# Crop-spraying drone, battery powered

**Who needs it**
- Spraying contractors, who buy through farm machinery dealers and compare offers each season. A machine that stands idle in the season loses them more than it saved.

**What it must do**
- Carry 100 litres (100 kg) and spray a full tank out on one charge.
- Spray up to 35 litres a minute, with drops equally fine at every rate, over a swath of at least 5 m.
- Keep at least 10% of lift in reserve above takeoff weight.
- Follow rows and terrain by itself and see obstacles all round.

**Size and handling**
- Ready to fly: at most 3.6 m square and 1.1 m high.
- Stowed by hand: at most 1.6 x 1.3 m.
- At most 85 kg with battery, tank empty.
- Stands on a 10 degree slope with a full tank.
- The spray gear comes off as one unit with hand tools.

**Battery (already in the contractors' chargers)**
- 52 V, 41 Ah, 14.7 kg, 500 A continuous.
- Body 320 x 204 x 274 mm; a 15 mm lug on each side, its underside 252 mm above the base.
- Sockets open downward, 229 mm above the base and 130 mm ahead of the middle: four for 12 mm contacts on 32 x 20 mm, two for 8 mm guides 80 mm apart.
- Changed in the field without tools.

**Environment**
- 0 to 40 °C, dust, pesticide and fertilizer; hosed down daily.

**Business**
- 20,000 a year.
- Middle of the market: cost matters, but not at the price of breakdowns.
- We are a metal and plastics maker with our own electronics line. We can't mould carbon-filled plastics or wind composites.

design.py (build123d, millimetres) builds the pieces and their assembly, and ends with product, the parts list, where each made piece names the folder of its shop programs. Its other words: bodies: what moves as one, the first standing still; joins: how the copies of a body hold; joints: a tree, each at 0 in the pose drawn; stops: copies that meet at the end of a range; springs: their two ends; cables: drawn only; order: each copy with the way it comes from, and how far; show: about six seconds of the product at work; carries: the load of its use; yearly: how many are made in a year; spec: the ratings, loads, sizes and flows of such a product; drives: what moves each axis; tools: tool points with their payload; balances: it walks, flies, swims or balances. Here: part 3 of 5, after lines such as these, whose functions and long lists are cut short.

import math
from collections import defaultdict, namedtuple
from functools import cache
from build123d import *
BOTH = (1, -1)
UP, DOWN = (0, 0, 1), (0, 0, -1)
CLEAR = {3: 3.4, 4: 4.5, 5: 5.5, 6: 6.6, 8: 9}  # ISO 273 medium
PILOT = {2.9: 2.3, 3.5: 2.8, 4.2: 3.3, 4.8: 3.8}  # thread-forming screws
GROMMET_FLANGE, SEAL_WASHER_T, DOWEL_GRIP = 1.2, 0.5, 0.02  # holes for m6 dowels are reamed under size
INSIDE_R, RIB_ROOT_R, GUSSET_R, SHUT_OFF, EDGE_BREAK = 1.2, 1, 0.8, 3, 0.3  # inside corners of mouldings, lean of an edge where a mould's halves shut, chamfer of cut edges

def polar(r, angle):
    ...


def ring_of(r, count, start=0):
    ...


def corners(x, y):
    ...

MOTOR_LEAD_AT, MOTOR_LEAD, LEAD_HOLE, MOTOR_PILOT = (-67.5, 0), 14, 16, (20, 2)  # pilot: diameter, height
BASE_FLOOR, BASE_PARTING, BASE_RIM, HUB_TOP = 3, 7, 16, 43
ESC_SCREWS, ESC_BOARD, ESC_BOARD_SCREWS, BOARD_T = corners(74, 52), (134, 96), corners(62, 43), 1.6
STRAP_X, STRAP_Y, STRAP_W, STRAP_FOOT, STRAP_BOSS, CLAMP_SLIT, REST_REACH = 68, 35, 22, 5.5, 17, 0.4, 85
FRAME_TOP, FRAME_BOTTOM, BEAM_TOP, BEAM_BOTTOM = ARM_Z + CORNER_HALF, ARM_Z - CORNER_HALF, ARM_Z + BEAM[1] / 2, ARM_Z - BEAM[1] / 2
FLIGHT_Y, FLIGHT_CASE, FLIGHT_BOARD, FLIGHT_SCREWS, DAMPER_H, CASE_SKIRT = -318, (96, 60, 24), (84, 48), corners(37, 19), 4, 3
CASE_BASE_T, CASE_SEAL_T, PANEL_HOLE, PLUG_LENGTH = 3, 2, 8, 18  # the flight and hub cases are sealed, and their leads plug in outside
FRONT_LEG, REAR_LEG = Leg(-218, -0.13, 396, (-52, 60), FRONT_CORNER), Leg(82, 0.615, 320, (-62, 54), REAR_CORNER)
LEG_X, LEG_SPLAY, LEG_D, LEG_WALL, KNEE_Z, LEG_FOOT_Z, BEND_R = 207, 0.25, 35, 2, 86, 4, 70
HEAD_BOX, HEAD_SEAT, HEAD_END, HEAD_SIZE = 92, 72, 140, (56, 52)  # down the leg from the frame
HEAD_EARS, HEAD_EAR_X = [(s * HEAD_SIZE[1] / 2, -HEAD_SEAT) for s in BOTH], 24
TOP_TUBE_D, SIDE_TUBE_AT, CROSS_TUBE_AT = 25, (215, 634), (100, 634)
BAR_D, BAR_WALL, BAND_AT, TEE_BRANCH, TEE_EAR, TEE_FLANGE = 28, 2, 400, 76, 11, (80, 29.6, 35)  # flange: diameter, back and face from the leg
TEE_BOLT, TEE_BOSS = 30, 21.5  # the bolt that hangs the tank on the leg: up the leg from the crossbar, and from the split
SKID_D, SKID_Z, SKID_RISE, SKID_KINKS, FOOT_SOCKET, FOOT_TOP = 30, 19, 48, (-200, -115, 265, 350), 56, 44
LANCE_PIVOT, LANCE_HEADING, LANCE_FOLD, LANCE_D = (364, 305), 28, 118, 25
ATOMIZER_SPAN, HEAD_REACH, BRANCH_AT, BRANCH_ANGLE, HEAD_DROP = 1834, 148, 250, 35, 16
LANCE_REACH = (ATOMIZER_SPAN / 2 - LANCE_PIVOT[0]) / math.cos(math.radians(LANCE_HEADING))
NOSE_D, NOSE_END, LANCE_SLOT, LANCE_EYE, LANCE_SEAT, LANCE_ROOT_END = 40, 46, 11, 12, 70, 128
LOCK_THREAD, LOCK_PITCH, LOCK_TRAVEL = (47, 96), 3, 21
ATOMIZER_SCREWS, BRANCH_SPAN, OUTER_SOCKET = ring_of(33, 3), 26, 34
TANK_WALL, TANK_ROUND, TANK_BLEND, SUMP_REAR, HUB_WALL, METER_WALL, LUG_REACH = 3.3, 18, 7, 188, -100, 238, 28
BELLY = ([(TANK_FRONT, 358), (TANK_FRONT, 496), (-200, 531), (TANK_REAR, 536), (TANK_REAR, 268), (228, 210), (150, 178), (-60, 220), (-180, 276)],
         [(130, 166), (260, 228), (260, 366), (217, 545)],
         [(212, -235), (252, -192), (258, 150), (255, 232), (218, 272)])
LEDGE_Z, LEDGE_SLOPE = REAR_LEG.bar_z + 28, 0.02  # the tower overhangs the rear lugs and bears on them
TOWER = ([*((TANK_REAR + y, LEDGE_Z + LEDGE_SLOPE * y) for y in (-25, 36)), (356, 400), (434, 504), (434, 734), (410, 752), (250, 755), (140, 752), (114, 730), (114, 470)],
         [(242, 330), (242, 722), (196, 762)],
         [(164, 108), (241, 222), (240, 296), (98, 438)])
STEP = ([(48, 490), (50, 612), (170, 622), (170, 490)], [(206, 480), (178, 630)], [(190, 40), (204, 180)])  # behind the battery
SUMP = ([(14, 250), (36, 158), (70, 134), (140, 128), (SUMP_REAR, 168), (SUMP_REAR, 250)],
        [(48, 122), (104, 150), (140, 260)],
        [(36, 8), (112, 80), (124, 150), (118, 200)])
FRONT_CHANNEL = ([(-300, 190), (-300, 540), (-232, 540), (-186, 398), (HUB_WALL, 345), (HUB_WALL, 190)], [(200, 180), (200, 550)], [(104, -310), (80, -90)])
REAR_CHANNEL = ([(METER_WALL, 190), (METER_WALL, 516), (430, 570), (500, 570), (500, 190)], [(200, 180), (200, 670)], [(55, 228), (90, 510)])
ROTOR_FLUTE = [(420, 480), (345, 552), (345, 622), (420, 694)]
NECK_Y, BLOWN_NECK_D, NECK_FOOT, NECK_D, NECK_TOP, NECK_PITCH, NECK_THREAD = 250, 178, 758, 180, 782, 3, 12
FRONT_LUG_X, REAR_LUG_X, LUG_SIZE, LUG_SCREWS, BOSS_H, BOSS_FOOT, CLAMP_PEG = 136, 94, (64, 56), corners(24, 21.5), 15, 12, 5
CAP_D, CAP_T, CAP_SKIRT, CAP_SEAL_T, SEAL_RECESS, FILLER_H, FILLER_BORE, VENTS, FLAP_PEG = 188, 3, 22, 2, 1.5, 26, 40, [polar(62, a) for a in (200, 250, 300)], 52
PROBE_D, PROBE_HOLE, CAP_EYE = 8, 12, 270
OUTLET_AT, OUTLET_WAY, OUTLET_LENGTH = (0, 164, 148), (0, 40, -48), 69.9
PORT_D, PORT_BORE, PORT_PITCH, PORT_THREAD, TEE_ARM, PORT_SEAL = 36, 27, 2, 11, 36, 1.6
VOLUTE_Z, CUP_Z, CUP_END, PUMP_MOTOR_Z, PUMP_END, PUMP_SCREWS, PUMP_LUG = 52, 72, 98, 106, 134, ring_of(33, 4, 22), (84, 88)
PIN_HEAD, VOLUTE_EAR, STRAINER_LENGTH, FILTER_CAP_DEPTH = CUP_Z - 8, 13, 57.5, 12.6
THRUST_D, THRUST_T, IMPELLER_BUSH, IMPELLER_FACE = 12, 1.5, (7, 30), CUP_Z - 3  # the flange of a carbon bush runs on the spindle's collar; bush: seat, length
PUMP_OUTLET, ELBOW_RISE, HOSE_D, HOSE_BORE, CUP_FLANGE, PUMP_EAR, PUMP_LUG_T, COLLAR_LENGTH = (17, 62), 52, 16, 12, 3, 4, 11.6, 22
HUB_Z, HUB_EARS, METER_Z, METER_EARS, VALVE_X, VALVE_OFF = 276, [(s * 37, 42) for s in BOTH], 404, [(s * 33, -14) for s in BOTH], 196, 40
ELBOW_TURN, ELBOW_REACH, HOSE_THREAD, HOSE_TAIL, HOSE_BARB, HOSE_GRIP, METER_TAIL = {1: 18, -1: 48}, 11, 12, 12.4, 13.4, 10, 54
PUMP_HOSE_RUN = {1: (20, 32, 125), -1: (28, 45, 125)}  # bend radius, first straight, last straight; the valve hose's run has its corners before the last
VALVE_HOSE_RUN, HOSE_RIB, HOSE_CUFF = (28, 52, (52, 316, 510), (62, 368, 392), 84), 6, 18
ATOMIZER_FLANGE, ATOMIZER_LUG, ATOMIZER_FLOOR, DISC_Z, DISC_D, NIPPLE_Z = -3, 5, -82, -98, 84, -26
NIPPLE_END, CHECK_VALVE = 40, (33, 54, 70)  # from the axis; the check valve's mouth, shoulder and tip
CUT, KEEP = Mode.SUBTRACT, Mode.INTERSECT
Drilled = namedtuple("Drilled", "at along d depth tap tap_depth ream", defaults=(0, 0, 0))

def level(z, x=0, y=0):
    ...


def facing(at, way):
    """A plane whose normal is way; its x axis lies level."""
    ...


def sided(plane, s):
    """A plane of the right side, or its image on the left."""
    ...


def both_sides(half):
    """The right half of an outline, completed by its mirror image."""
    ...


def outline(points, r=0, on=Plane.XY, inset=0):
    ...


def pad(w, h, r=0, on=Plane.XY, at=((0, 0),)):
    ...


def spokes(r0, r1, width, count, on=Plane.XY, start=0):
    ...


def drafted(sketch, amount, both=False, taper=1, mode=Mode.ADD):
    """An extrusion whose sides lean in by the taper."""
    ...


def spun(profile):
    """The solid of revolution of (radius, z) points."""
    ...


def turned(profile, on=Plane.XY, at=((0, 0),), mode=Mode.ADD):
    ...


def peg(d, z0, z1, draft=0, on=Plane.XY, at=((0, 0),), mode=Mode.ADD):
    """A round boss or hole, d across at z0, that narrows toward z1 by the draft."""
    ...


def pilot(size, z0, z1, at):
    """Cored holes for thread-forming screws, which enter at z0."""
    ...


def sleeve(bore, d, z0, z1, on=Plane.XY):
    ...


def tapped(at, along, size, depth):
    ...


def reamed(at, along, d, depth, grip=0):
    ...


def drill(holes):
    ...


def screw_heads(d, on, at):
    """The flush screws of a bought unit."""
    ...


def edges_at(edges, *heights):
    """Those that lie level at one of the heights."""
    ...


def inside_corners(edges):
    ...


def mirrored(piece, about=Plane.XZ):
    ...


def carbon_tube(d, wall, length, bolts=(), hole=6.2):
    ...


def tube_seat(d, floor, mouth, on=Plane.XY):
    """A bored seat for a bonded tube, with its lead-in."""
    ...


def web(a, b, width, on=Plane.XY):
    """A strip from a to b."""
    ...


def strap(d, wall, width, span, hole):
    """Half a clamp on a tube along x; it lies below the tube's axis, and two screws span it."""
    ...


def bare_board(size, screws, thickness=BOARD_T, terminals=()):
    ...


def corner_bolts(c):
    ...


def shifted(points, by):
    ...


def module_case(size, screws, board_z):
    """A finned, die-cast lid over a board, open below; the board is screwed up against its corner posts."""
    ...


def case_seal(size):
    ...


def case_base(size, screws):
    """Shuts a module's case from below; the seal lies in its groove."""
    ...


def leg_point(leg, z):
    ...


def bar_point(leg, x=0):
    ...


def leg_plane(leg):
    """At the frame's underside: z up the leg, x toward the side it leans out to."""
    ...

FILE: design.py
def leg_path(leg):
    knee = leg_point(leg, KNEE_Z)
    return [Vector(0, 0, -HEAD_SEAT), *(leg_plane(leg).to_local_coords(p) for p in (knee, Vector(knee.X, knee.Y, LEG_FOOT_Z)))]


SKID_PATH = [Vector(y, 0, z) for y, z in zip((leg_point(FRONT_LEG, KNEE_Z).Y + 22, *SKID_KINKS, leg_point(REAR_LEG, KNEE_Z).Y - 22), (0, 0, SKID_RISE, SKID_RISE, 0, 0))]


def bent_tube(points, d, wall):
    with BuildPart() as part:
        with BuildLine() as path:
            FilletPolyline(*((p.X, 0, p.Z) for p in points), radius=BEND_R)
        with BuildSketch(Plane(points[0], z_dir=points[1] - points[0])):
            Circle(d / 2)
            Circle(d / 2 - wall, mode=CUT)
        sweep(path=path.line)
    return part.part


def tee_bolt(leg, s=1):
    """On the leg's axis; its normal points away from the tank."""
    return sided(facing(leg_point(leg, leg.bar_z) + leg_plane(leg).z_dir * TEE_BOLT, Vector(0, 1, leg.run) * -leg.corner.inward), s)


def leg_holes(leg):
    face = Plane(leg_plane(leg).location.inverse() * tee_bolt(leg).offset(LEG_D / 2).location)
    return [Drilled(face.origin, -face.z_dir, 5.2, LEG_D + 2)]


def leg_tube(leg):
    with BuildPart() as part:
        add(bent_tube(leg_path(leg), LEG_D, LEG_WALL))
        drill(leg_holes(leg))
    return part.part


def make_front_right_leg():
    return leg_tube(FRONT_LEG)


def make_front_left_leg():
    return mirrored(leg_tube(FRONT_LEG))


def make_rear_right_leg():
    return leg_tube(REAR_LEG)


def make_rear_left_leg():
    return mirrored(leg_tube(REAR_LEG))


def make_skid():
    return bent_tube(SKID_PATH, SKID_D, 1.5)


def plain_tube(d, wall, length):
    with BuildPart() as part:
        sleeve(d - 2 * wall, d, -length / 2, length / 2)
    return part.part


SIDE_TUBE_Y = (FRONT_LEG.y - 6, CROSS_TUBE_AT[0] - 13)
FRONT_BAR, REAR_BAR = ((BAR_D, BAR_WALL, 2 * round(leg_point(leg, leg.bar_z).X - 23)) for leg in (FRONT_LEG, REAR_LEG))
SIDE_TUBE, CROSS_TUBE = (TOP_TUBE_D, 1.5, SIDE_TUBE_Y[1] - SIDE_TUBE_Y[0]), (TOP_TUBE_D, 1.5, 2 * SIDE_TUBE_AT[0])


FRONT_BAR_HOLES, REAR_BAR_HOLES = ([Drilled((out * BAR_D / 2, 0, s * x), (-out, 0, 0), CLAMP_PEG, 5) for s in BOTH] for x, out in ((FRONT_LUG_X, -1), (REAR_LUG_X, 1)))


def drilled_tube(tube, holes):
    with BuildPart() as part:
        add(plain_tube(*tube))
        drill(holes)
    return part.part


def make_front_crossbar():
    return drilled_tube(FRONT_BAR, FRONT_BAR_HOLES)


def make_rear_crossbar():
    return drilled_tube(REAR_BAR, REAR_BAR_HOLES)


def make_side_tube():
    return plain_tube(*SIDE_TUBE)


def make_cross_tube():
    return plain_tube(*CROSS_TUBE)


def leg_head_top(leg):
    return Plane(leg_plane(leg).location.inverse() * Pos(leg_point(leg, FRAME_BOTTOM)))


def leg_head_holes(leg):
    plane = leg_plane(leg)
    local = lambda at, along: (plane.to_local_coords(Vector(at)), plane.to_local_coords(plane.origin + Vector(along)))
    x, z = SIDE_TUBE_AT
    holes = [tapped(*local((*corner_bolts(leg.corner)[2], FRAME_BOTTOM), DOWN), 8, 14), *(Drilled((HEAD_EAR_X, *at), (-1, 0, 0), 5, 5) for at in HEAD_EARS)]
    if leg is FRONT_LEG:
        return [*holes, Drilled(*local((x, SIDE_TUBE_Y[0] + 50, z), (0, -1, 0)), TOP_TUBE_D, 52)]
    return [*holes, Drilled(*local((x, SIDE_TUBE_Y[1] - 50, z), (0, 1, 0)), TOP_TUBE_D, 52), Drilled(*local((x - 50, *CROSS_TUBE_AT), (1, 0, 0)), TOP_TUBE_D, 52)]


def leg_head_room(leg):
    """Cored from the inboard side."""
    w, d = HEAD_SIZE
    with BuildPart() as part:
        drafted(pad(d - 8, 130, 6, facing((-w / 2 - 12, 0, 69 - HEAD_SEAT), (1, 0, 0))), w + 8, taper=1.2)
        split(bisect_by=leg_head_top(leg).offset(-9), keep=Keep.BOTTOM)
    return part.part


@cache
def leg_head_casting(leg):
    w, d = HEAD_SIZE
    plan = outline([(y, x) for x, y in both_sides([(d / 2, -w / 2 - 6), (d / 2, w / 2 - 6), (d / 2 - 6, w / 2)])], 3, level(-HEAD_SEAT))
    with BuildPart() as part:
        drafted(plan, HEAD_SEAT + 30, taper=0.7)
        split(bisect_by=leg_head_top(leg), keep=Keep.BOTTOM)
        loft([pad(w - 9, d - 5, 22, level(-HEAD_SEAT)), pad(LEG_D + 6, LEG_D + 6, 19, level(-HEAD_BOX))])
        peg(LEG_D + 9, -HEAD_SEAT, -HEAD_END, 1.2)
        loft([pad(8, 30, 2, level(-HEAD_SEAT, w / 2)), pad(7.2, 28, 2, level(30 - HEAD_SEAT, w / 2 - 0.4)), pad(2, 24, 0.6, level(42 - HEAD_SEAT, w / 2 - 2))], ruled=True)
        turned([(0, HEAD_EAR_X - 9), (4.5, HEAD_EAR_X - 8.6), (4.5, HEAD_EAR_X - 0.4), (0, HEAD_EAR_X)], Plane.YZ, HEAD_EARS)
        add(leg_head_room(leg), mode=CUT)
        peg(LEG_D - 0.6, -HEAD_END, -HEAD_SEAT - 0.4, 0.7, mode=CUT)
    return part.part


LEG_SOCKET = facing((0, 0, 0), DOWN)


@cache
def leg_head(leg):
    with BuildPart() as part:
        add(leg_head_casting(leg))
        tube_seat(LEG_D, HEAD_SEAT, HEAD_END, LEG_SOCKET)
        drill(leg_head_holes(leg))
    return part.part


def make_front_right_leg_head():
    return leg_head(FRONT_LEG)


def make_front_left_leg_head():
    return mirrored(leg_head(FRONT_LEG))


def make_rear_right_leg_head():
    return leg_head(REAR_LEG)


def make_rear_left_leg_head():
    return mirrored(leg_head(REAR_LEG))


FOOT_BORE = [(0, LEG_FOOT_Z - SKID_Z), (LEG_D / 2 + 0.03, LEG_FOOT_Z - SKID_Z), (LEG_D / 2 + 0.58, FOOT_TOP), (0, FOOT_TOP)]


def make_foot():
    """x along the skid, y up the leg."""
    leg, skid, r = facing((0, 0, 0), (0, 1, 0)), Plane.YZ, LEG_D / 2
    with BuildPart() as part:
        turned([(0, -SKID_Z), (r - 2, 0.3 - SKID_Z), (r + 2.8, 4 - SKID_Z), (r + 2.8, FOOT_TOP - 4), (r + 2, FOOT_TOP), (0, FOOT_TOP)], leg)
        turned([(0, 0), (SKID_D / 2 + 2.8, 0), (SKID_D / 2 + 2.8, FOOT_SOCKET - 3), (SKID_D / 2 + 2, FOOT_SOCKET), (0, FOOT_SOCKET)], skid)
        drafted(outline([(16, 16), (48, 16), (16, 40)]), 2, both=True, taper=2)
        fillet(inside_corners(part.edges().filter_by(lambda e: e.center().Y > SKID_D / 2 and e.length > 10)), INSIDE_R)
        turned(FOOT_BORE, leg, mode=CUT)
        peg(SKID_D + 0.7, FOOT_SOCKET, 0, 0.52, skid, mode=CUT)
    return part.part


def tee_lean(leg):
    """Degrees between the leg and the square to its crossbar."""
    return math.degrees(math.asin(-leg_plane(leg).z_dir.X))


def tee_screws(leg):
    on_leg = lambda x, t: tuple(Vector(x, -t).rotate(Axis.Z, tee_lean(leg)))[:2]
    ears = [on_leg(-24, leg.tee[0] + 9), on_leg(-24, leg.tee[1] - 9), on_leg(24, leg.tee[0] + 9), (9 - TEE_BRANCH, -20.5)]
    return ears if leg is REAR_LEG else [*ears, on_leg(24, leg.tee[1] - 9)]


LANCE_SCREWS = [polar(33, 90 + s * 35) for s in BOTH]  # on each half of the flange

def tee_half(leg, hole):
    """x along the crossbar and outward, y up the leg, z from the split."""
    (top, bottom), r = leg.tee, LEG_D / 2
    along = Plane(Rot(Z=tee_lean(leg)) * facing((0, 0, 0), (0, -1, 0)).location)
    bolt = [polar(TEE_BOLT, 90 + tee_lean(leg))]
    tube = lambda radius, a, b: [(0, a), (radius, a + 0.4), (radius, b - 0.4), (0, b)]
    with BuildPart() as part:
        turned(tube(r + 3.2, top, bottom), along)
        turned(tube(BAR_D / 2 + 3.2, -TEE_BRANCH, 0), Plane.YZ)
        drafted(outline([(-58, 12), (-58, -12), (-8, 4 - bottom), (0, 0), (-30, -top - 10)]), 3, taper=2)
        fillet(inside_corners(edges_at(part.edges(), 3)), GUSSET_R)
        peg(9.6, 0, TEE_EAR, 1, at=tee_screws(leg))
        peg(11.5, r - 3, TEE_BOSS, 3, at=bolt)
        if leg is REAR_LEG:
            d, back, face = TEE_FLANGE
            turned([(0, back), (d / 2, back + 1), (d / 2, face), (0, face)], Plane.YZ)
            drafted(pad(19, 3, at=[(23, y) for y in (-30, 0, 30)]), 20, taper=1)
            peg(CLEAR[5], back, face, on=Plane.YZ, at=LANCE_SCREWS, mode=CUT)
        split(bisect_by=level(CLAMP_SLIT))
        peg(LEG_D, top - 1, bottom + 1, on=along, mode=CUT)
        peg(BAR_D, -TEE_BRANCH - 1, 0, on=Plane.YZ, mode=CUT)
        peg(hole + 0.1, 0, TEE_EAR, 0.6, at=tee_screws(leg), mode=CUT)
        peg(CLEAR[5], TEE_BOSS, r - 3, at=bolt, mode=CUT)
    return part.part


def make_front_tee():
    return tee_half(FRONT_LEG, PILOT[4.2])


def make_front_tee_cap():
    return mirrored(tee_half(FRONT_LEG, CLEAR[4]), Plane.YZ)


def make_rear_tee():
    return tee_half(REAR_LEG, PILOT[4.2])


def make_rear_tee_cap():
    return mirrored(tee_half(REAR_LEG, CLEAR[4]), Plane.YZ)


def make_leg_band():
    with BuildPart() as part:
        sleeve(LEG_D, LEG_D + 7, -16, 16)
        extrude(pad(9, 14, 2, at=[(-LEG_D / 2 - 6, 0)]), 14, both=True)
        extrude(pad(3, 16, at=[(-LEG_D / 2 - 6, 0)]), 10, both=True, mode=CUT)
    return part.part


# ---------------------------------------------------------------- lances
LANCE_FLANGE = leg_point(REAR_LEG, REAR_LEG.bar_z) + Vector(TEE_FLANGE[2], 0, 0) - Vector(*LANCE_PIVOT, REAR_LEG.bar_z)
LANCE_FLANGE_PLANE = facing(LANCE_FLANGE, (1, 0, 0))
LANCE_BOLTS = [polar(s * 33, math.degrees(math.atan(REAR_LEG.run)) + k * 35) for s in BOTH for k in BOTH]
LANCE_BASE_HOLES = [reamed((0, 0, NOSE_D / 2 + 3), DOWN, 8, NOSE_D + 9, DOWEL_GRIP), *(tapped(LANCE_FLANGE_PLANE.from_local_coords((*p, 0)), (1, 0, 0), 5, 10) for p in LANCE_BOLTS)]


def lance_slot():
    nose = Plane(Rot(Z=LANCE_HEADING))
    with BuildPart() as part:
        loft([pad(140, 2 * LANCE_SLOT, on=Plane.YZ.offset(-LANCE_EYE - 0.2)), pad(140, 2 * LANCE_SLOT + 2, on=Plane.YZ.offset(70))])
        extrude(pad(200, 100, on=nose, at=[(0, LANCE_EYE + 50.1)]), 30, both=True, mode=CUT)
    return part.part


@cache
def lance_base_casting():
    r = TEE_FLANGE[0] / 2
    with BuildPart() as part:
        turned([(0, 0), (r, 0), (r, 7), (r - 6, 7.4), (NOSE_D / 2 + 0.5, 26), (0, 27)], LANCE_FLANGE_PLANE)
        turned([(0, -22), (NOSE_D / 2 - 0.15, -22), (NOSE_D / 2 - 0.15, NOSE_END - 2), (NOSE_D / 2 - 1.5, NOSE_END - 0.6), (0, NOSE_END)], facing((0, 0, 0), (*polar(1, LANCE_HEADING), 0)))
        add(lance_slot(), mode=CUT)
        turned([(0, 0), (27, 0), (26.4, 8), (18, 20), (0, 20)], LANCE_FLANGE_PLANE, mode=CUT)
    return part.part


@cache
def make_right_lance_base():
    with BuildPart() as part:
        add(lance_base_casting())
        drill(LANCE_BASE_HOLES)
    return part.part


def make_left_lance_base():
    return mirrored(make_right_lance_base(), Plane.YZ)


LANCE_ROOT_HOLES = [Drilled((0, 0, LANCE_SLOT), DOWN, 8.1, 2 * LANCE_SLOT + 4)]


def lance_root_casting(stock=0):
    r, half = NOSE_D / 2, LANCE_SLOT - 0.1
    with BuildPart() as part:
        with BuildSketch() as tongue:
            with Locations((LOCK_THREAD[0] / 2, 0)):
                Rectangle(LOCK_THREAD[0], 2 * LANCE_EYE)
                Rectangle(LOCK_THREAD[0] / 2 + 2, 2 * LANCE_EYE, align=(Align.MIN, Align.CENTER))
            Circle(LANCE_EYE)
        start, end = LOCK_THREAD
        turned([(0, start - 1), (r + stock, start - 1), (r + stock, end - 0.05), (r - 3, end), (LANCE_D / 2 + 2.5, end + 14), (LANCE_D / 2 + 2.5, LANCE_ROOT_END), (0, LANCE_ROOT_END)], Plane.YZ)
        extrude(outline([(start - 0.4, 0), (start, r + 1), (0, r + 1), (0, -r - 1), (start, -r - 1)], on=Plane.XZ), r + 1, both=True, mode=CUT)
        drafted(tongue.sketch, half, both=True, taper=1.5)
        for s in BOTH:
            drafted(pad(37, 17, 3, level(s * half), [(25.5, 0)]), -s * (half - 2), taper=3, mode=CUT)
            peg(7.4, s * half, 0, 2, mode=CUT)
        peg(LANCE_D - 0.6, LANCE_ROOT_END, LOCK_THREAD[0] + 4, 0.8, Plane.YZ, mode=CUT)
    return part.part


def make_lance_root():
    with BuildPart() as part:
        add(lance_root_casting())
        tube_seat(LANCE_D, LANCE_SEAT, LANCE_ROOT_END, Plane.YZ)
        drill(LANCE_ROOT_HOLES)
    return part.part


SLEEVE_MOUTH = NOSE_END + 2 - LOCK_TRAVEL


def make_lance_sleeve(bore=(NOSE_D / 2, NOSE_D / 2)):
    """Screwed up, it covers the nose of the base and locks the lance."""
    r, end = NOSE_D / 2, LOCK_THREAD[1]
    with BuildPart() as part:
        turned([(bore[0], SLEEVE_MOUTH), (r + 3.9, SLEEVE_MOUTH), (r + 3.2, 90), (r + 2.4, 90.4), (r + 2, 104), (LANCE_D / 2 + 5, 126), (LANCE_D / 2 + 2.7, 126), (r - 2.6, end), (bore[1], end)])
    return part.part


LANCE_TUBE_LENGTH = round(LANCE_REACH - HEAD_REACH + OUTER_SOCKET - LANCE_SEAT - 1)


def make_lance_tube():
    return carbon_tube(LANCE_D, 1.5, LANCE_TUBE_LENGTH)


def head_hood(start, inset=0):
    """The hood that carries an atomizer at x = HEAD_REACH; its rim lies on z = 0."""
    side = [(start - 2, -9), (start - 2, 26), (start + 26, 40), (86, 38), (HEAD_REACH - 18, 22), (HEAD_REACH + 42, 13), (HEAD_REACH + 42, -9)]
    plan = both_sides([(19, start), (21, HEAD_REACH - 52), (38, HEAD_REACH - 14), (38, HEAD_REACH + 20), (17, HEAD_REACH + 38)])
    with BuildPart() as part:
        drafted(outline([(y, x) for x, y in plan], 8 - inset, inset=inset), 44, taper=4)
        extrude(outline(side, 8 - inset, Plane.XZ, inset), 50, both=True, mode=KEEP)
    return part.part


def head_room(start):
    """The hollow under a hood, rounded where its roof meets its walls."""
    with BuildPart() as part:
        add(head_hood(start, 2.5))
        roof = part.faces().filter_by(lambda f: f.normal_at().Z > 0.2)
        walls = (part.faces() - roof).edges()
        fillet([e for e in roof.edges() if e in walls], INSIDE_R)
    return part.part


def atomizer_bosses():
    for points, height in ((ATOMIZER_SCREWS[1:], 20.4), (ATOMIZER_SCREWS[:1], 13.2)):
        peg(7.4, height, 0, 0.8, at=shifted(points, (HEAD_REACH, 0)))
        pilot(3.5, 0, height - 1, shifted(points, (HEAD_REACH, 0)))


def make_outer_head():
    socket = facing((0, 0, HEAD_DROP), (1, 0, 0))
    with BuildPart() as part:
        add(head_hood(OUTER_SOCKET - 1))
        peg(LANCE_D + 5.6, OUTER_SOCKET + 10, 0, 0.6, socket)
        add(head_room(OUTER_SOCKET - 1), mode=CUT)
        atomizer_bosses()
        peg(LANCE_D + 0.7, 0, OUTER_SOCKET - 0.4, 0.52, socket, mode=CUT)
        fillet(part.edges().filter_by(GeomType.CIRCLE).filter_by(lambda e: e.is_closed).filter_by_position(Axis.X, OUTER_SOCKET - 1, OUTER_SOCKET), RIB_ROOT_R)
    return part.part


BRANCH_SCREWS = [tuple(Vector(0, s * BRANCH_SPAN).rotate(Axis.Z, -BRANCH_ANGLE))[:2] for s in BOTH]
BRANCH_TUBE = facing((0, 0, -CLAMP_SLIT), (*polar(1, -BRANCH_ANGLE), 0))


@cache
def make_right_inner_head():
    with BuildPart() as part:
        add(head_hood(-24))
        turned([(0, -42), (LANCE_D / 2 + 2.6, -41.6), (LANCE_D / 2 + 2.6, 59.6), (0, 60)], BRANCH_TUBE)
        add(head_room(-24), mode=CUT)
        atomizer_bosses()
        peg(9, 0, 13, 1, at=BRANCH_SCREWS)
        split(bisect_by=Plane.XY)
        peg(LANCE_D, -60, 90, on=BRANCH_TUBE, mode=CUT)
        pilot(4.2, 0, 11.6, BRANCH_SCREWS)
    return part.part


def make_left_inner_head():
    return mirrored(make_right_inner_head())


def make_lance_strap():
    return strap(LANCE_D, 3, 30, BRANCH_SPAN, 4.7)


# ---------------------------------------------------------------- tank
def tank_lobe(views, radius):
    """A faceted lobe whose edges are rounded; it has its named sizes at radius TANK_ROUND."""
    side, front, plan = views
    with BuildPart() as part:
        extrude(outline(side, on=Plane.YZ, inset=TANK_ROUND), 400, both=True)
        extrude(outline(both_sides(front), on=Plane.XZ, inset=TANK_ROUND), 600, both=True, mode=KEEP)
        extrude(outline(both_sides(plan), inset=TANK_ROUND), 900, mode=KEEP)
        for s in BOTH if views is TOWER else ():
            extrude(outline(ROTOR_FLUTE, 2 * TANK_ROUND, facing((0, 0, 0), (1, -s, 0)), -TANK_ROUND), 300, both=True, mode=CUT)
    return part.part.solid().offset_3d([], radius)


@cache
def tank_body(inset=0):
    with BuildPart() as part:
        add(tank_lobe(BELLY, TANK_ROUND - inset))
        for views, s in ((SUMP, 1), (STEP, 1), (TOWER, 1), (FRONT_CHANNEL, -1), (REAR_CHANNEL, -1)):
            add(tank_lobe(views, TANK_ROUND - s * inset), mode=Mode.ADD if s > 0 else CUT)
            fillet(part.edges(Select.NEW), TANK_BLEND + s * inset)
        peg(BLOWN_NECK_D - 2 * inset, 700, NECK_FOOT + inset, at=[(0, NECK_Y)])
        fillet(part.edges(Select.NEW), 1.5 + inset)
    return part.part


OUTLET = facing(OUTLET_AT, OUTLET_WAY)
PROBES = [facing((s * 15, 30.5, 181), (0, -92, -22)) for s in BOTH]
TANK_HOLES = [Drilled(OUTLET.origin, -OUTLET.z_dir, 25, 12), *(Drilled(p.origin, -p.z_dir, PROBE_HOLE, 8) for p in PROBES)]


def make_tank():
    with BuildPart() as part:
        add(tank_body())
        add(tank_body(TANK_WALL), mode=CUT)
        drill(TANK_HOLES)
    return part.part


def neck_ring(stock=0):
    r, h = NECK_D / 2, NECK_TOP - NECK_FOOT  # a welded ring carries the neck's thread
    with BuildPart() as part:
        turned([(r - 5, 0), (r - 1, 0), (r - 0.8, h - NECK_THREAD - 1), (r + 2 * stock, h - NECK_THREAD), (r + stock, h), (r - 5.3, h)])
    return part.part


def make_neck_ring():
    return neck_ring()


LUG_BACK = [(-LUG_SIZE[1], 0), (LUG_SIZE[1] / 2 - TANK_BLEND, 0), *((LUG_SIZE[1] / 2 + LEDGE_SLOPE * z, z) for z in (TANK_BLEND, LUG_REACH - CLAMP_SLIT))]
LUG_SHELF = both_sides([(LUG_SIZE[0] / 2 - 2 - z * math.tan(math.radians(SHUT_OFF)), z) for z in (0, LUG_REACH)])


def make_tank_lug():
    """Welded to the tank's wall at z = 0; a crossbar lies along x in its ribs, and the tank's ledge on its shelf."""
    top, (w, h) = LUG_REACH - CLAMP_SLIT, LUG_SIZE
    with BuildPart() as part:
        drafted(pad(w, 8, at=[(0, h / 2 + 0.6)]), top, taper=0.8)
        extrude(outline(LUG_SHELF, on=Plane.XZ), h, both=True, mode=KEEP)
        drafted(pad(w, h, 6), 3.5, taper=2)
        drafted(pad(4.4, 50, at=[(x, 1) for x in (-24, -8, 8, 24)]), top, taper=0.8)
        peg(10.4, 0, top, 0.8, at=LUG_SCREWS)
        extrude(outline([*LUG_BACK, (-h, top)], on=Plane.YZ), w, both=True, mode=KEEP)
        peg(BAR_D, -40, 40, on=facing((0, 0, LUG_REACH), (1, 0, 0)), mode=CUT)
        pilot(4.8, top, 6, LUG_SCREWS)
    return part.part


def make_tank_clamp():
    with BuildPart() as part:
        peg(BAR_D + 6, -40, 40, on=Plane.YZ)
        turned([(0, -2.4), (BAR_D / 2 + 5.5, -1.8), (BAR_D / 2 + 5.5, 1.8), (0, 2.4)], Plane.YZ)
        extrude(pad(80, 70, on=level(-CLAMP_SLIT)), CLAMP_SLIT - STRAP_FOOT)
        drafted(pad(*LUG_SIZE, 6, level(-CLAMP_SLIT)), -30, taper=1, mode=KEEP)
        peg(BAR_D, -40, 40, on=Plane.YZ, mode=CUT)
        peg(CLAMP_PEG - 0.1, -BAR_D / 2 - 1, 3 - BAR_D / 2, 2)  # keys it to the crossbar
        peg(5.2, -STRAP_FOOT, 0, 1, at=LUG_SCREWS, mode=CUT)
        drafted(pad(13, 6, 2.5, level(-STRAP_FOOT), corners(10.5, 21.5)), STRAP_FOOT, taper=2, mode=CUT)
    return part.part


def make_tank_boss():
    with BuildPart() as part:
        turned([(0, 0), (BOSS_FOOT / 2, 0), (BOSS_FOOT / 2, 2), (5, 2.6), (4.8, BOSS_H), (PILOT[4.2] / 2, BOSS_H), (PILOT[4.2] / 2 - 0.13, 1), (0, 1)])
    return part.part


OUTLET_END = OUTLET_LENGTH - TEE_ARM - PORT_SEAL


def make_tank_outlet(stock=0):
    r, bore = PORT_D / 2, PORT_BORE / 2
    with BuildPart() as part:
        turned([(bore + 0.3, 0), (r + 3, 0), (r + 2.9, 6), (r + 3 * stock, 6), (r + stock, OUTLET_END), (bore, OUTLET_END)])
    return part.part


def make_level_probe():
    r = PROBE_D / 2
    with BuildPart() as part:
        turned([(0, -15), (r - 0.6, -15), (r + 0.5, -7), (r, -6.4), (r, 0), (7, 0), (7, 8), (5, 12), (0, 12)])
    return part.part


def make_probe_grommet():
    return grommet(PROBE_D - 0.6, PROBE_HOLE, TANK_WALL)


def tank_cap(bore):
    """z from its underside, which bears on the seal."""
    with BuildPart() as part:
        drafted(outline(ring_of(CAP_D / 2 + 0.2, 18), 30, level(-CAP_SKIRT)), CAP_SKIRT + 1, taper=1)
        peg(CAP_D - 3, 0, CAP_T, 45)
        eye = Plane((*polar(CAP_D / 2 + 2, CAP_EYE), -CAP_SKIRT), x_dir=(*polar(1, CAP_EYE), 0))  # for a lanyard
        drafted(pad(12, 14, 3.5, eye), 3)
        drafted(pad(5, 9, 1.5, eye, [(1, 0)]), 3, taper=-1, mode=CUT)
        drafted(outline(ring_of(37, 12), 4, level(2)), FILLER_H - 2, taper=4)
        turned([(0, -CAP_SKIRT), *bore, (33, 0), (31.2, FILLER_H - 3), (FILLER_BORE / 2, FILLER_H - 3), (FILLER_BORE / 2, FILLER_H), (0, FILLER_H)], mode=CUT)
        peg(8, 0, CAP_T, at=VENTS, mode=CUT)
        peg(5, 0, CAP_T, at=[(FLAP_PEG, 0)], mode=CUT)
    return part.part


def make_tank_cap():
    r, seal = NECK_D / 2, (NECK_D - NECK_PITCH) / 2  # threads on mouldings are cut on the lathe
    return tank_cap([(r, -CAP_SKIRT), (r, -SEAL_RECESS), (seal, -SEAL_RECESS), (seal, 0)])


def make_cap_seal():
    with BuildPart() as part:
        sleeve(NECK_D - 16, NECK_D - NECK_PITCH + 0.2, 0, CAP_SEAL_T)
    return part.part


def make_filler_flap():
    """y up from the top of the filler; its strap curls back to a peg in the cap."""
    up = facing((0, 0, 0), (0, 1, 0))
    curl = [(24, 0.4), (34, 0.4), (42, 7), (50.8, 3), (50.8, 4 - FILLER_H), (53.2, 4 - FILLER_H), (53.2, 4.6), (41.6, 9.8), (33, 2.8), (24, 2.8)]
    with BuildPart() as part:
        with BuildSketch(Plane.XZ) as lid:
            Circle(28)
            Polygon((-12, 25), (-44, 9), (-44, -9), (-12, -25), align=None)
        extrude(lid.sketch, -3.4)
        turned([(FILLER_BORE / 2 - 2.5, 0), (FILLER_BORE / 2 + 0.15, 0), (FILLER_BORE / 2 + 0.15, -4), (FILLER_BORE / 2 - 1, -6), (FILLER_BORE / 2 - 2.3, -6)], up)
        extrude(outline(curl), 4, both=True)
        peg(5.2, 5 - FILLER_H, -FILLER_H - 1, on=up, at=[(-FLAP_PEG, 0)])
        extrude(pad(1.6, 14, on=Plane.XZ.offset(-3.4), at=[(x, 0) for x in (-36, -32, -28)]), -0.8)
    return part.part


def make_cap_vent():
    with BuildPart() as part:
        turned([(2.5, -6), (3.6, -6), (4.6, -CAP_T - 0.2), (4.2, -CAP_T - 0.2), (4.2, 0), (9, 0), (9, 2.4), (7.5, 3.6), (2.5, 3.6)])
        peg(2.2, 3.6, 2, at=ring_of(5.2, 5), mode=CUT)
    return part.part


# ---------------------------------------------------------------- pumps
TEE = Plane(OUTLET.offset(OUTLET_LENGTH).origin, x_dir=(1, 0, 0), z_dir=OUTLET.z_dir.cross(Vector(1, 0, 0)))
METER = facing((0, METER_WALL + BOSS_H, METER_Z), (0, 1, 0))
HUB = facing((0, HUB_WALL - BOSS_H - CASE_BASE_T, HUB_Z), (0, -1, 0))


def pump_plane(s):
    return facing(TEE.origin, (s, 0, 0))


def elbow_plane(s):
    x, y = polar(1, ELBOW_TURN[s])
    return Plane(pump_plane(s).from_local_coords((PUMP_OUTLET[0], ELBOW_RISE, PUMP_OUTLET[1])), x_dir=(-s * x, y, 0))


STRAINER_SEAT = STRAINER_LENGTH + 0.1 - TEE_ARM - PORT_SEAL
TEE_THROAT = [(0, STRAINER_SEAT), (PORT_BORE / 2 - 0.2, STRAINER_SEAT), (PORT_BORE / 2, TEE_ARM), (0, TEE_ARM)]
TEE_FOOT = [(0, -TEE_ARM), (PORT_BORE / 2 + 1.95, -TEE_ARM), (PORT_BORE / 2 + 1.4, STRAINER_SEAT), (0, STRAINER_SEAT)]


def make_pump_tee(stock=0):
    """x along the pumps, y toward the tank; the strainer comes out through its foot."""
    r, up = PORT_D / 2 + stock, facing((0, 0, 0), (0, 1, 0))
    with BuildPart() as part:
        turned([(0, -TEE_ARM), (r, -TEE_ARM), (r, -20.1), (20, -20), (20, 20), (r, 20.1), (r, TEE_ARM), (0, TEE_ARM)], up)
        peg(PORT_D + 0.2, -21.6, 21.6, on=Plane.YZ)
        peg(2 * r, -TEE_ARM, TEE_ARM, on=Plane.YZ)
        for room in (TEE_THROAT, TEE_FOOT):
            turned(room, up, mode=CUT)
        for s in BOTH:
            peg(PORT_BORE, s * TEE_ARM, 0, 0.6, Plane.YZ, mode=CUT)
    return part.part


def make_strainer():
    with BuildPart() as part:
        sleeve(PORT_BORE + 0.8, PORT_BORE + 2.6, 0, STRAINER_LENGTH)
        extrude(spokes(10, 20, 4.4, 12, level(12)), 40, mode=CUT)  # mesh windows
    return part.part


def make_filter_cap(bore=(PORT_D / 2, PORT_D / 2)):
    """z from its floor toward the tee. Undone by hand, it lets the strainer out and drains the sump."""
    with BuildPart() as part:
        turned([(0, -3), (21, -3), (21.4, FILTER_CAP_DEPTH), (bore[0], FILTER_CAP_DEPTH), (bore[1], 0), (0, 0)])
        drafted(spokes(20.6, 23.6, 3, 12, level(FILTER_CAP_DEPTH)), -FILTER_CAP_DEPTH - 3, taper=0.8)
    return part.part


def make_pump_collar(bore=(PORT_D / 2, PORT_D / 2)):
    """Right-hand thread on the tee, left-hand on the pump or tank: it draws both together, and neither has to turn."""
    with BuildPart() as part:
        turned([(bore[0], 0), (21.8, 0), (21.5, COLLAR_LENGTH), (bore[1], COLLAR_LENGTH)])
        drafted(spokes(21, 25, 3, 18), COLLAR_LENGTH, taper=0.8)
    return part.part


VOLUTE_OUTLET = facing((PUMP_OUTLET[0], 0, PUMP_OUTLET[1]), (0, 1, 0))


def make_pump_volute(stock=0):
    r, mouth = PORT_D / 2, TEE_ARM + PORT_SEAL
    with BuildPart() as part:
        turned([(0, mouth), (r + stock, mouth), (r + 2 * stock, VOLUTE_Z), (28, VOLUTE_Z), (28.4, CUP_Z), (0, CUP_Z)])
        peg(18, 0, 34, on=VOLUTE_OUTLET)
        peg(11, CUP_Z, CUP_Z - VOLUTE_EAR, 1, at=PUMP_SCREWS)
        turned([(0, mouth), (PORT_BORE / 2, mouth), (PORT_BORE / 2 + 0.3, VOLUTE_Z + 2.4), (24.8, VOLUTE_Z + 3), (25.1, CUP_Z), (0, CUP_Z)], mode=CUT)
        peg(12.7, 34, 0, 0.55, VOLUTE_OUTLET, mode=CUT)
        sleeve(PORT_BORE, PORT_BORE + 3.4, TEE_ARM, mouth)  # stops on the tee, and so sets the O-ring's squeeze
        turned([(2.9, mouth), (5.2, mouth), (4.9, PIN_HEAD + 1.5), (3.7, PIN_HEAD + 1.5), (3.7, PIN_HEAD - 0.1), (0, PIN_HEAD - 0.1), (0, PIN_HEAD - 2.6), (2.6, PIN_HEAD - 2.6)])
        drafted(spokes(4, PORT_BORE / 2 + 1, 2.4, 3, level(mouth), 60), 12)  # three legs carry the spindle's head against the impeller's thrust
        pilot(3.5, CUP_Z, CUP_Z - VOLUTE_EAR, PUMP_SCREWS)
    return part.part


def make_pump_cup():
    with BuildPart() as part:
        turned([(13.3, CUP_Z), (24.2, CUP_Z), (24.2, CUP_Z + 1.2), (26.8, CUP_Z + 1.2), (26.8, CUP_Z), (28.4, CUP_Z), (28.4, CUP_Z + CUP_FLANGE), (14.9, CUP_Z + CUP_FLANGE), (14.6, CUP_END + 2),
                (3.6, CUP_END + 2), (3.5, CUP_END + 6), (0, CUP_END + 6), (0, CUP_END + 4.5), (2.06, CUP_END + 4.5), (2.06, CUP_END), (13, CUP_END)])
        fillet(inside_corners(edges_at(part.edges(), CUP_Z + CUP_FLANGE, CUP_END)), RIB_ROOT_R)
        peg(10, CUP_Z, CUP_Z + CUP_FLANGE, at=PUMP_SCREWS)
        peg(3.8, CUP_Z, CUP_Z + CUP_FLANGE, at=PUMP_SCREWS, mode=CUT)
    return part.part


IMPELLER_HOLES = [reamed((0, 0, CUP_END - 0.3), DOWN, IMPELLER_BUSH[0], 33)]


def impeller_moulding():
    back, bore = IMPELLER_FACE + 2, IMPELLER_BUSH[0] / 2
    with BuildPart() as part:
        turned([(bore - 0.5, IMPELLER_FACE), (21.5, IMPELLER_FACE), (21.5, back), (6.2, back), (5.9, CUP_END - 0.3), (bore - 0.2, CUP_END - 0.3)])
        for turn in range(0, 360, 60):
            drafted(web(polar(9, turn), polar(20.5, turn - 45), 2, level(IMPELLER_FACE)), VOLUTE_Z + 5.6 - back, taper=1)
    return part.part


def make_impeller():
    with BuildPart() as part:
        add(impeller_moulding())
        drill(IMPELLER_HOLES)
    return part.part


def make_impeller_bush():
    r, bore, face = IMPELLER_BUSH[0] / 2 + 0.02, 2.04, IMPELLER_FACE - THRUST_T
    end = face + IMPELLER_BUSH[1]
    with BuildPart() as part:
        turned([(bore, face + 0.3), (bore + 0.3, face), (THRUST_D / 2, face), (THRUST_D / 2, IMPELLER_FACE), (r, IMPELLER_FACE), (r, end - 1), (r - 0.4, end), (bore, end)])
    return part.part


def make_impeller_magnet():
    with BuildPart() as part:
        sleeve(12.3, 24, CUP_Z + 6, CUP_END - 2)
    return part.part


def make_pump_pin():
    collar = PIN_HEAD + 1.8
    with BuildPart() as part:
        turned([(0, PIN_HEAD), (3.6, PIN_HEAD), (3.6, collar), (2, collar), (2, CUP_END + 4.5), (0, CUP_END + 4.5)])
        peg(THRUST_D, collar, collar + THRUST_T)
    return part.part


PUMP_HOUSING_HOLES = [Drilled((6, PUMP_LUG[1], PUMP_LUG[0]), (-1, 0, 0), CLEAR[4], 14)]


def pump_housing_moulding():
    z = CUP_Z + CUP_FLANGE
    with BuildPart() as part:
        turned([(0, z), (29, z), (28.8, z + 17), (26.4, z + 18), (26, PUMP_END), (0, PUMP_END)])
        peg(11, z, z + PUMP_EAR, 1, at=PUMP_SCREWS)
        drafted(spokes(25, 28.4, 2.4, 8, level(z + 16)), 28, taper=0.6)
        drafted(pad(PUMP_LUG_T, PUMP_LUG[1] - 16, 1, level(z), [(0, PUMP_LUG[1] / 2 + 18)]), 17, taper=0.55)
        drafted(pad(5.4, 17.2, 1, level(z + 17), [(0, y) for y in (37.4, 57.6, 77.8)]), -14, taper=1, mode=CUT)
        drafted(pad(5.4, 5.4, 1, level(z + 17), [(0, PUMP_LUG[1] + 4.3)]), -14, taper=1, mode=CUT)
        peg(48, z, PUMP_END, 0.6, mode=CUT)
        peg(3.8, z, z + PUMP_EAR, at=PUMP_SCREWS, mode=CUT)
    return part.part


def make_pump_housing():
    with BuildPart() as part:
        add(pump_housing_moulding())
        drill(PUMP_HOUSING_HOLES)
    return part.part


PUMP_MOTOR_SCREWS = ring_of(17, 3, 30)


def make_pump_end_cap():
    """The motor's heat sink: its fins stand in the downwash."""
    z = PUMP_END
    with BuildPart() as part:
        turned([(0, z - 9), (29, z - 9), (28.4, z + 1), (26, z + 3), (0, z + 3)])
        drafted(spokes(21.5, 33, 2.6, 20, level(z - 9)), 17, taper=1.5)
        turned([(0, z), (26.15, z), (26.4, z - 9), (0, z - 9)], mode=CUT)
        peg(CLEAR[3], z, z + 3, at=PUMP_MOTOR_SCREWS, mode=CUT)
        peg(12.4, z, z + 3, at=[(0, 13)], mode=CUT)
    return part.part


def make_pump_motor():
    with BuildPart() as part:
        peg(45, PUMP_MOTOR_Z + 3, PUMP_END)
        peg(12, PUMP_END, PUMP_END + 16, at=[(0, 13)])
        peg(6.1, PUMP_MOTOR_Z, PUMP_END - 4, mode=CUT)
        peg(3, PUMP_END, PUMP_END - 7, at=PUMP_MOTOR_SCREWS, mode=CUT)
    return part.part


def make_pump_rotor():
    z = PUMP_MOTOR_Z
    with BuildPart() as part:
        turned([(15.8, CUP_Z + 6), (21, CUP_Z + 6), (21, z + 2), (5, z + 2), (5, z + 2.9), (3, z + 2.9), (3, PUMP_END - 4.1), (0, PUMP_END - 4.1), (0, z - 0.5), (15.8, z - 0.5)])
    return part.part


def hose_spigot(on):
    """A 12 mm hose tail behind an M20 x 2 thread for its nut."""
    turned([(0, 0), (10, 0), (10, HOSE_THREAD), (HOSE_TAIL / 2, HOSE_THREAD), (HOSE_TAIL / 2, HOSE_THREAD + HOSE_GRIP), (0, HOSE_THREAD + HOSE_GRIP)], on)


def make_hose_elbow():
    out = facing((ELBOW_REACH, 0, 0), (1, 0, 0))
    with BuildPart() as part:
        turned([(0, -28), (6.2, -28), (6.3, -18), (10, -18), (10, -15), (8.5, -15), (8.5, 6), (5, 9), (0, 9)])
        peg(16, -ELBOW_REACH, 0, on=out)
        hose_spigot(out)
        peg(9.6, -28, 4.9, mode=CUT)
        peg(9, -ELBOW_REACH, 22, on=out, mode=CUT)
    return part.part


def make_hose_nut(bore=(10, 10)):
    with BuildPart() as part:
        drafted(outline(ring_of(13.8, 6), 3), 22, taper=1)
        drafted(pad(35, 3.4, 1.4), 14, taper=1)
        turned([(0, 0), (bore[0], 0), (bore[1], HOSE_THREAD + 3), (HOSE_D / 2 + 0.3, HOSE_THREAD + 3), (HOSE_D / 2 - 0.25, 19), (HOSE_D / 2 - 0.3, 22), (0, 22)], mode=CUT)
    return part.part


METER_PORTS = [(s * 12, 13) for s in BOTH]


def make_flow_meter():
    """y upright, z from its bosses."""
    with BuildPart() as part:
        drafted(pad(54, 62, 6), 36, taper=3)
        extrude(pad(60, 70, on=level(30)) - pad(49.6, 57.6, 3.8, level(30)), 0.8, mode=CUT)  # seam of its cover
        screw_heads(4.4, level(36), corners(20, 24))
        extrude(pad(18, 14, 4, at=METER_EARS), 3)
        for x, z in METER_PORTS:
            on = facing((x, 0, z), (0, 1, 0))
            tail, end = HOSE_TAIL / 2, METER_TAIL + HOSE_GRIP
            barb = [(tail, end - 2), (HOSE_BARB / 2, end - 2), (tail - 0.3, end)]
            turned([(0, -end), *((r, -z) for r, z in reversed(barb)), (tail, -METER_TAIL), (9, 2 - METER_TAIL), (9, -28), (11.5, -28), (11.5, METER_TAIL - 2), (tail, METER_TAIL), *barb, (0, end)], on)
            peg(9, -end, end, on=on, mode=CUT)
        peg(CLEAR[4], 0, 3, at=METER_EARS, mode=CUT)
    return part.part


VALVE_INLET = facing((-17, VALVE_OFF, 0), (-1, 0, 0))
VALVE_OUTLETS = [facing((38, VALVE_OFF, 0), (1, 0.5, s)).offset(14) for s in BOTH]


@cache
def make_right_spray_valve():
    """Its clip rings the crossbar along x; one inlet, and a Y to two hoses."""
    axis = facing((0, VALVE_OFF, 0), (1, 0, 0))
    with BuildPart() as part:
        peg(BAR_D + 8, -22, 16, on=Plane.YZ)
        extrude(pad(30, 22, 3, at=[(-1, VALVE_OFF / 2)]), 13, both=True)
        turned([(0, -14), (12, -14), (12, -6), (14, -6), (14, 18), (9.5, 18), (9.5, 42), (0, 46)], axis)
        extrude(spokes(13, 15.5, 2, 20, axis.offset(-4)), 20)
        peg(11, -10, -30, at=[(8, VALVE_OFF / 2)])
        for on in (VALVE_INLET, *VALVE_OUTLETS):
            peg(15, -14, 0, on=on)
            hose_spigot(on)
        for on in VALVE_OUTLETS:
            peg(8.6, -14, 22, on=on, mode=CUT)
        peg(9, -57, 22, on=VALVE_INLET, mode=CUT)
        peg(BAR_D, -22, 16, on=Plane.YZ, mode=CUT)
    return part.part


def make_left_spray_valve():
    return mirrored(make_right_spray_valve(), Plane.YZ)


def hose(start, run, end):
    """From one hose tail to another; each plane's normal points out of its tail."""
    radius, leave, *bends, arrive = run
    with BuildPart() as part:
        with BuildLine() as path:
            FilletPolyline(start.origin, start.offset(leave).origin, *bends, end.offset(arrive).origin, end.origin, radius=radius)
        with BuildSketch(start):
            Circle(HOSE_D / 2)
            Circle(HOSE_BORE / 2, mode=CUT)
        sweep(path=path.line)
        line, r = path.wire(), HOSE_D / 2
        valley = spun([(r - 0.5, -1), (r + 0.5, -2), (r + 0.5, 2), (r - 0.5, 1)])  # the spiral rib drawn as rings
        add([facing(line @ (s / line.length), line % (s / line.length)).location * valley for s in range(HOSE_CUFF, int(line.length) - HOSE_CUFF, HOSE_RIB)], mode=CUT)
    return part.part


def elbow_tail(s):
    return facing(elbow_plane(s).origin, elbow_plane(s).x_dir).offset(ELBOW_REACH)


def meter_tail(s, way):
    return facing(METER.from_local_coords((-s * METER_PORTS[0][0], way * METER_TAIL, METER_PORTS[0][1])), (0, 0, way))


def valve_tail(s, port):
    return Plane(Pos(bar_point(REAR_LEG, s * VALVE_X)) * sided(port, s).location)


def pump_hose(s):
    return hose(elbow_tail(s).offset(HOSE_THREAD), PUMP_HOSE_RUN[s], meter_tail(s, -1))


def make_hose_clip():
    with BuildPart() as part:
        sleeve(HOSE_D, HOSE_D + 1.2, 0, 6)
        extrude(pad(5, 3, 1, at=[(0, HOSE_D / 2 + 1.6)]), 6)
    return part.part


def make_right_pump_hose():
    return pump_hose(1)


def make_left_pump_hose():
    return pump_hose(-1)


@cache
def make_right_valve_hose():
    return hose(meter_tail(1, 1), VALVE_HOSE_RUN, valve_tail(1, VALVE_INLET).offset(HOSE_THREAD))


def make_left_valve_hose():
    return mirrored(make_right_valve_hose(), Plane.YZ)


# ---------------------------------------------------------------- atomizers
NIPPLE, NIPPLE_BORE = facing((0, 0, NIPPLE_Z), (-1, 0, 0)), [(0, 22), (3.9, 22), (4.1, NIPPLE_END), (0, NIPPLE_END)]


def make_atomizer_body():
    top, floor = ATOMIZER_FLANGE, ATOMIZER_FLOOR
    with BuildPart() as part:
        turned([(0, top), (31, top), (31, top - 4), (29, top - 5), (28.4, -44), (23.6, -50), (23, floor), (0, floor)])
        peg(10, top, top - ATOMIZER_LUG, 1, at=ATOMIZER_SCREWS)
        drafted(spokes(27, 30.7, 2.6, 6, level(top - 3), 30), -37, taper=0.6)
        peg(12.4, 26, NIPPLE_END, 0.6, NIPPLE)
        turned([(0, top), (28.2, top), (28.2, top - 1.2), (26.2, top - 1.2), (25.8, -43), (21, -49), (20.4, floor + 2.5), (0, floor + 2.5)], mode=CUT)
        fillet(inside_corners(edges_at(part.edges().filter_by(GeomType.CIRCLE), -43, -50, floor + 2.5)).filter_by(lambda e: e.is_closed), INSIDE_R)
        turned(NIPPLE_BORE, NIPPLE, mode=CUT)
        peg(14.1, floor, floor + 2.5, mode=CUT)
        peg(4.5, floor, floor + 2.5, at=ring_of(13, 4, 45), mode=CUT)  # the liquid cools the motor, then falls on the disc
        peg(3.8, top, top - ATOMIZER_LUG, at=ATOMIZER_SCREWS, mode=CUT)
    return part.part


def make_check_valve():
    """Keeps its hose full and stops the drip; its orifice shares the flow between a lance's two atomizers. Drawn open"""
    (mouth, shoulder, tip), tail, barb = CHECK_VALVE, HOSE_TAIL / 2, HOSE_BARB / 2
    with BuildPart() as part:
        turned([(6.15, mouth), (8.5, mouth), (8.5, NIPPLE_END), (10.5, NIPPLE_END + 1), (10.5, shoulder), (tail, shoulder), (tail, tip - 8), (barb, tip - 8), (tail, tip - 4), (barb, tip - 4),
                (tail - 0.4, tip), (4.5, tip), (4.5, NIPPLE_END + 3), (3, NIPPLE_END + 2), (3, NIPPLE_END), (6.08, NIPPLE_END)])
    return part.part

def make_atomizer_motor():
    floor = ATOMIZER_FLOOR
    with BuildPart() as part:
        turned([(0, 6), (8, 6), (8, 0), (31, 0), (31, ATOMIZER_FLANGE), (17.5, ATOMIZER_FLANGE), (17.5, floor + 16), (7, floor + 8), (7, floor - 2), (0, floor - 2)])
        peg(10, 0, ATOMIZER_FLANGE, at=ATOMIZER_SCREWS)
        peg(3.8, 0, ATOMIZER_FLANGE, at=ATOMIZER_SCREWS, mode=CUT)
        peg(6.1, floor - 2, -12, mode=CUT)
    return part.part


def make_atomizer_shaft():
    with BuildPart() as part:
        peg(6, DISC_Z + 2, -12.1)
        extrude(pad(2, 8, on=level(DISC_Z), at=[(3.4, 0)]), 11, mode=CUT)
        peg(3, DISC_Z, DISC_Z + 10, mode=CUT)
    return part.part


def make_atomizer_disc():
    r = DISC_D / 2
    with BuildPart() as part:
        turned([(0, 0), (r, 0), (r, 2), (6, 2), (5.6, 10), (0, 10)])
        drafted(spokes(22, r - 0.6, 1.6, 30, level(2)), 3, taper=2)
        with BuildSketch(level(2)) as bore:
            Circle(3.05)
            with Locations((3.45, 0)):
                Rectangle(2, 8, mode=CUT)
        extrude(bore.sketch, 8, mode=CUT)
        peg(3.2, 0, 2, mode=CUT)
    return part.part


def make_disc_shroud():
    r = DISC_D / 2
    with BuildPart() as part:
        turned([(r, 5), (r, 6.8), (r - 8, 7), (22.4, 14.6), (20, 14.6), (20, 13.6), (r - 8.6, 5)])
    return part.part


# ---------------------------------------------------------------- electrics of the spray module
HUB_SIZE, HUB_BOARD, HUB_SCREWS, HUB_PORTS, HUB_LEAD_Z = (132, 62, 26), (118, 50), corners(54, 20), range(-45, 46, 10), 15
HUB_LEADS = (5, 5, 5, 4, 3, 3, 4, 5, 5, 5, 4, 3)  # the lead in each port
HUB_HEADER_Y, LAMP_HEADER, CAN_HEADER = -17, (-15, 19), (10, 18)
HUB_HEADERS = [*((family, (x, HUB_HEADER_Y)) for family, x in zip("VH PH VH GH GH GH GH VH PH VH".split(), HUB_PORTS)), ("PH", LAMP_HEADER), ("GH", CAN_HEADER)]
HUB_LEAD_HOLES = [Drilled((x, s * HUB_SIZE[1] / 2, HUB_LEAD_Z), (0, -s, 0), PANEL_HOLE, 6) for s, ports in ((-1, HUB_PORTS), (1, (-15, 15))) for x in ports]
HUB_SUPPLY_HOLE = Drilled((HUB_SIZE[0] / 2, -10, HUB_LEAD_Z), (-1, 0, 0), 12, 7)
HUB_CASE_HOLES = [*(tapped((x, y, CASE_SKIRT + BOARD_T), UP, 3, 10) for x, y in HUB_SCREWS), HUB_SUPPLY_HOLE, *HUB_LEAD_HOLES]


def hub_case_casting():
    return module_case(HUB_SIZE, HUB_SCREWS, CASE_SKIRT + BOARD_T)


def make_hub_case():
    with BuildPart() as part:
        add(hub_case_casting())
        drill(HUB_CASE_HOLES)
    return part.part


def make_hub_seal():
    return case_seal(HUB_SIZE)


def make_hub_base():
    with BuildPart() as part:
        extrude(pad(16, 22, 7, at=shifted(HUB_EARS, (0, -3))), -CASE_BASE_T)
        split(bisect_by=Plane.XZ.offset(-HUB_SIZE[1] / 2 - 2), keep=Keep.BOTTOM)
        add(case_base(HUB_SIZE, HUB_SCREWS))
        peg(CLEAR[4], -CASE_BASE_T, 0, at=HUB_EARS, mode=CUT)
    return part.part


def make_hub_board():
    return bare_board(HUB_BOARD, HUB_SCREWS)


def make_supply_grommet():
    return grommet(10, HUB_SUPPLY_HOLE.d, 2.6)


HANGER_HOLES = [Drilled((-4, -26, s * 9), (1, 0, 0), CLEAR[4], 11) for s in BOTH]


def bar_hanger_moulding():
    """A slit ring on the crossbar, z along it; the screws that hold a lamp or radar draw its tails together."""
    r = BAR_D / 2
    with BuildPart() as part:
        turned([(0, -17), (r + 3, -17), (r + 3.3, 0), (r + 3, 17), (0, 17)])
        drafted(pad(8, 20, at=[(0, -24)]), 17, both=True, taper=0.55)
        turned([(0, -17), (r + 0.16, -17), (r, 0), (r + 0.16, 17), (0, 17)], mode=CUT)
        drafted(pad(1.6, 30, at=[(0, -24)]), 17, both=True, taper=-0.55, mode=CUT)
    return part.part


def make_bar_hanger():
    with BuildPart() as part:
        add(bar_hanger_moulding())
        drill(HANGER_HOLES)
    return part.part


LAMP_FACE = facing((0, 16, -66), (0, -1, -0.25))
LAMP_LEDS = [(x, s * 7.5) for x in range(-28, 29, 14) for s in BOTH]


def hanger_lug():
    """Behind the hanger's tails, from the crossbar's axis."""
    extrude(outline(both_sides([(24, -19), (32, -52)]), on=Plane.XZ.offset(-4)), -10)
    peg(4, -4, -14, on=Plane.XZ, at=[(h.at[2], h.at[1]) for h in HANGER_HOLES], mode=CUT)


def make_spotlight():
    with BuildPart() as part:
        hanger_lug()
        extrude(pad(82, 38, 6, LAMP_FACE), -22)
        extrude(pad(2, 32, on=LAMP_FACE.offset(-22), at=[(x, 0) for x in range(-32, 33, 8)]), -7)
        peg(11.5, 0, -3, on=LAMP_FACE, at=LAMP_LEDS, mode=CUT)
    return part.part


def make_spotlight_lens():
    with BuildPart() as part:
        turned([(0, -3), (5.7, -3), (5.7, 0), (3.5, 1), (0, 1.4)])
    return part.part


def make_rear_radar():
    with BuildPart() as part:
        hanger_lug()
        drafted(pad(58, 40, 7, facing((0, 14, -40), (0, 1, 0))), 26, taper=3)
    return part.part


def make_rear_radar_face():
    with BuildPart() as part:
        drafted(pad(52, 32, 6, facing((0, 40, -42), (0, 1, 0))), 5, taper=12)
    return part.part


# ---------------------------------------------------------------- standard parts
CAP_HEADS = {3: (5.5, 2.5), 4: (7, 3), 5: (8.5, 4), 6: (10, 5), 8: (13, 6)}  # ISO 4762: head, key
BUTTON_HEADS = {3: (5.7, 2), 4: (7.6, 2.5), 5: (9.5, 3), 6: (10.5, 4), 8: (14, 5), 10: (17.5, 6)}  # ISO 7380: head, key
PAN_HEADS = {3.5: (6.6, 2.9), 4.2: (8, 3.5), 4.8: (9.1, 4)}  # head, height
LOCK_NUTS = {5: (8, 4.7, 6.2), 6: (10, 5.2, 7), 8: (13, 6.8, 9.2), 10: (16, 8.4, 11.4)}  # ISO 7040: flats, hexagon, height


def hexagon(flats, on=Plane.XY):
    return outline(ring_of(flats / math.sqrt(3), 6), on=on)


def screw(d, length, tip, head, key):
    top = head[-1][1]
    with BuildPart() as part:
        turned([(0, -length), (d / 2 - tip[0], -length), (d / 2, tip[1] - length), (d / 2, 0), *head, (0, top)])
        extrude(hexagon(key, level(top)), -0.55 * top, mode=CUT)
    return part.part


def make_cap_screw(d, length):
    head, key = CAP_HEADS[d]
    return screw(d, length, (d / 10, d / 10), [(head / 2, 0), (head / 2, 0.9 * d), (0.45 * head, d)], key)


def make_button_screw(d, length):
    head, key = BUTTON_HEADS[d]
    return screw(d, length, (d / 10, d / 10), [(head / 2, 0), (head / 2, 0.08 * d), (0.45 * head, 0.22 * d), (0.35 * head, 0.42 * d), (0.22 * head, 0.55 * d)], key)


def make_tapping_screw(d, length):
    head, height = PAN_HEADS[d]
    return screw(d, length, (0.4 * d, 0.8 * d), [(head / 2, 0), (head / 2, 0.58 * height), (head / 3, height)], 0.7 * d)


def make_set_screw(d, length):
    with BuildPart() as part:
        turned([(0, -length), (d / 3, -length), (d / 2, d / 6 - length), (d / 2, 0), (0, 0)])
        extrude(hexagon(d / 2), -d / 2, mode=CUT)
    return part.part


def make_sealing_washer(d):
    return ring(d + 0.2, 2 * d + 1, SEAL_WASHER_T)


def grommet(bore, hole, wall):
    """Its flange lies on z = 0, and its lip springs out behind the wall."""
    r = hole / 2 + 0.2
    with BuildPart() as part:
        turned([(bore / 2, -wall - 1.4), (r - 0.3, -wall - 1.4), (r + 0.3, -wall - 0.2), (r, -wall - 0.2), (r, 0), (r + 1.3, 0), (r + 1.3, GROMMET_FLANGE), (bore / 2, GROMMET_FLANGE)])
    return part.part


def make_motor_grommet():
    return grommet(MOTOR_LEAD, LEAD_HOLE, BASE_FLOOR)
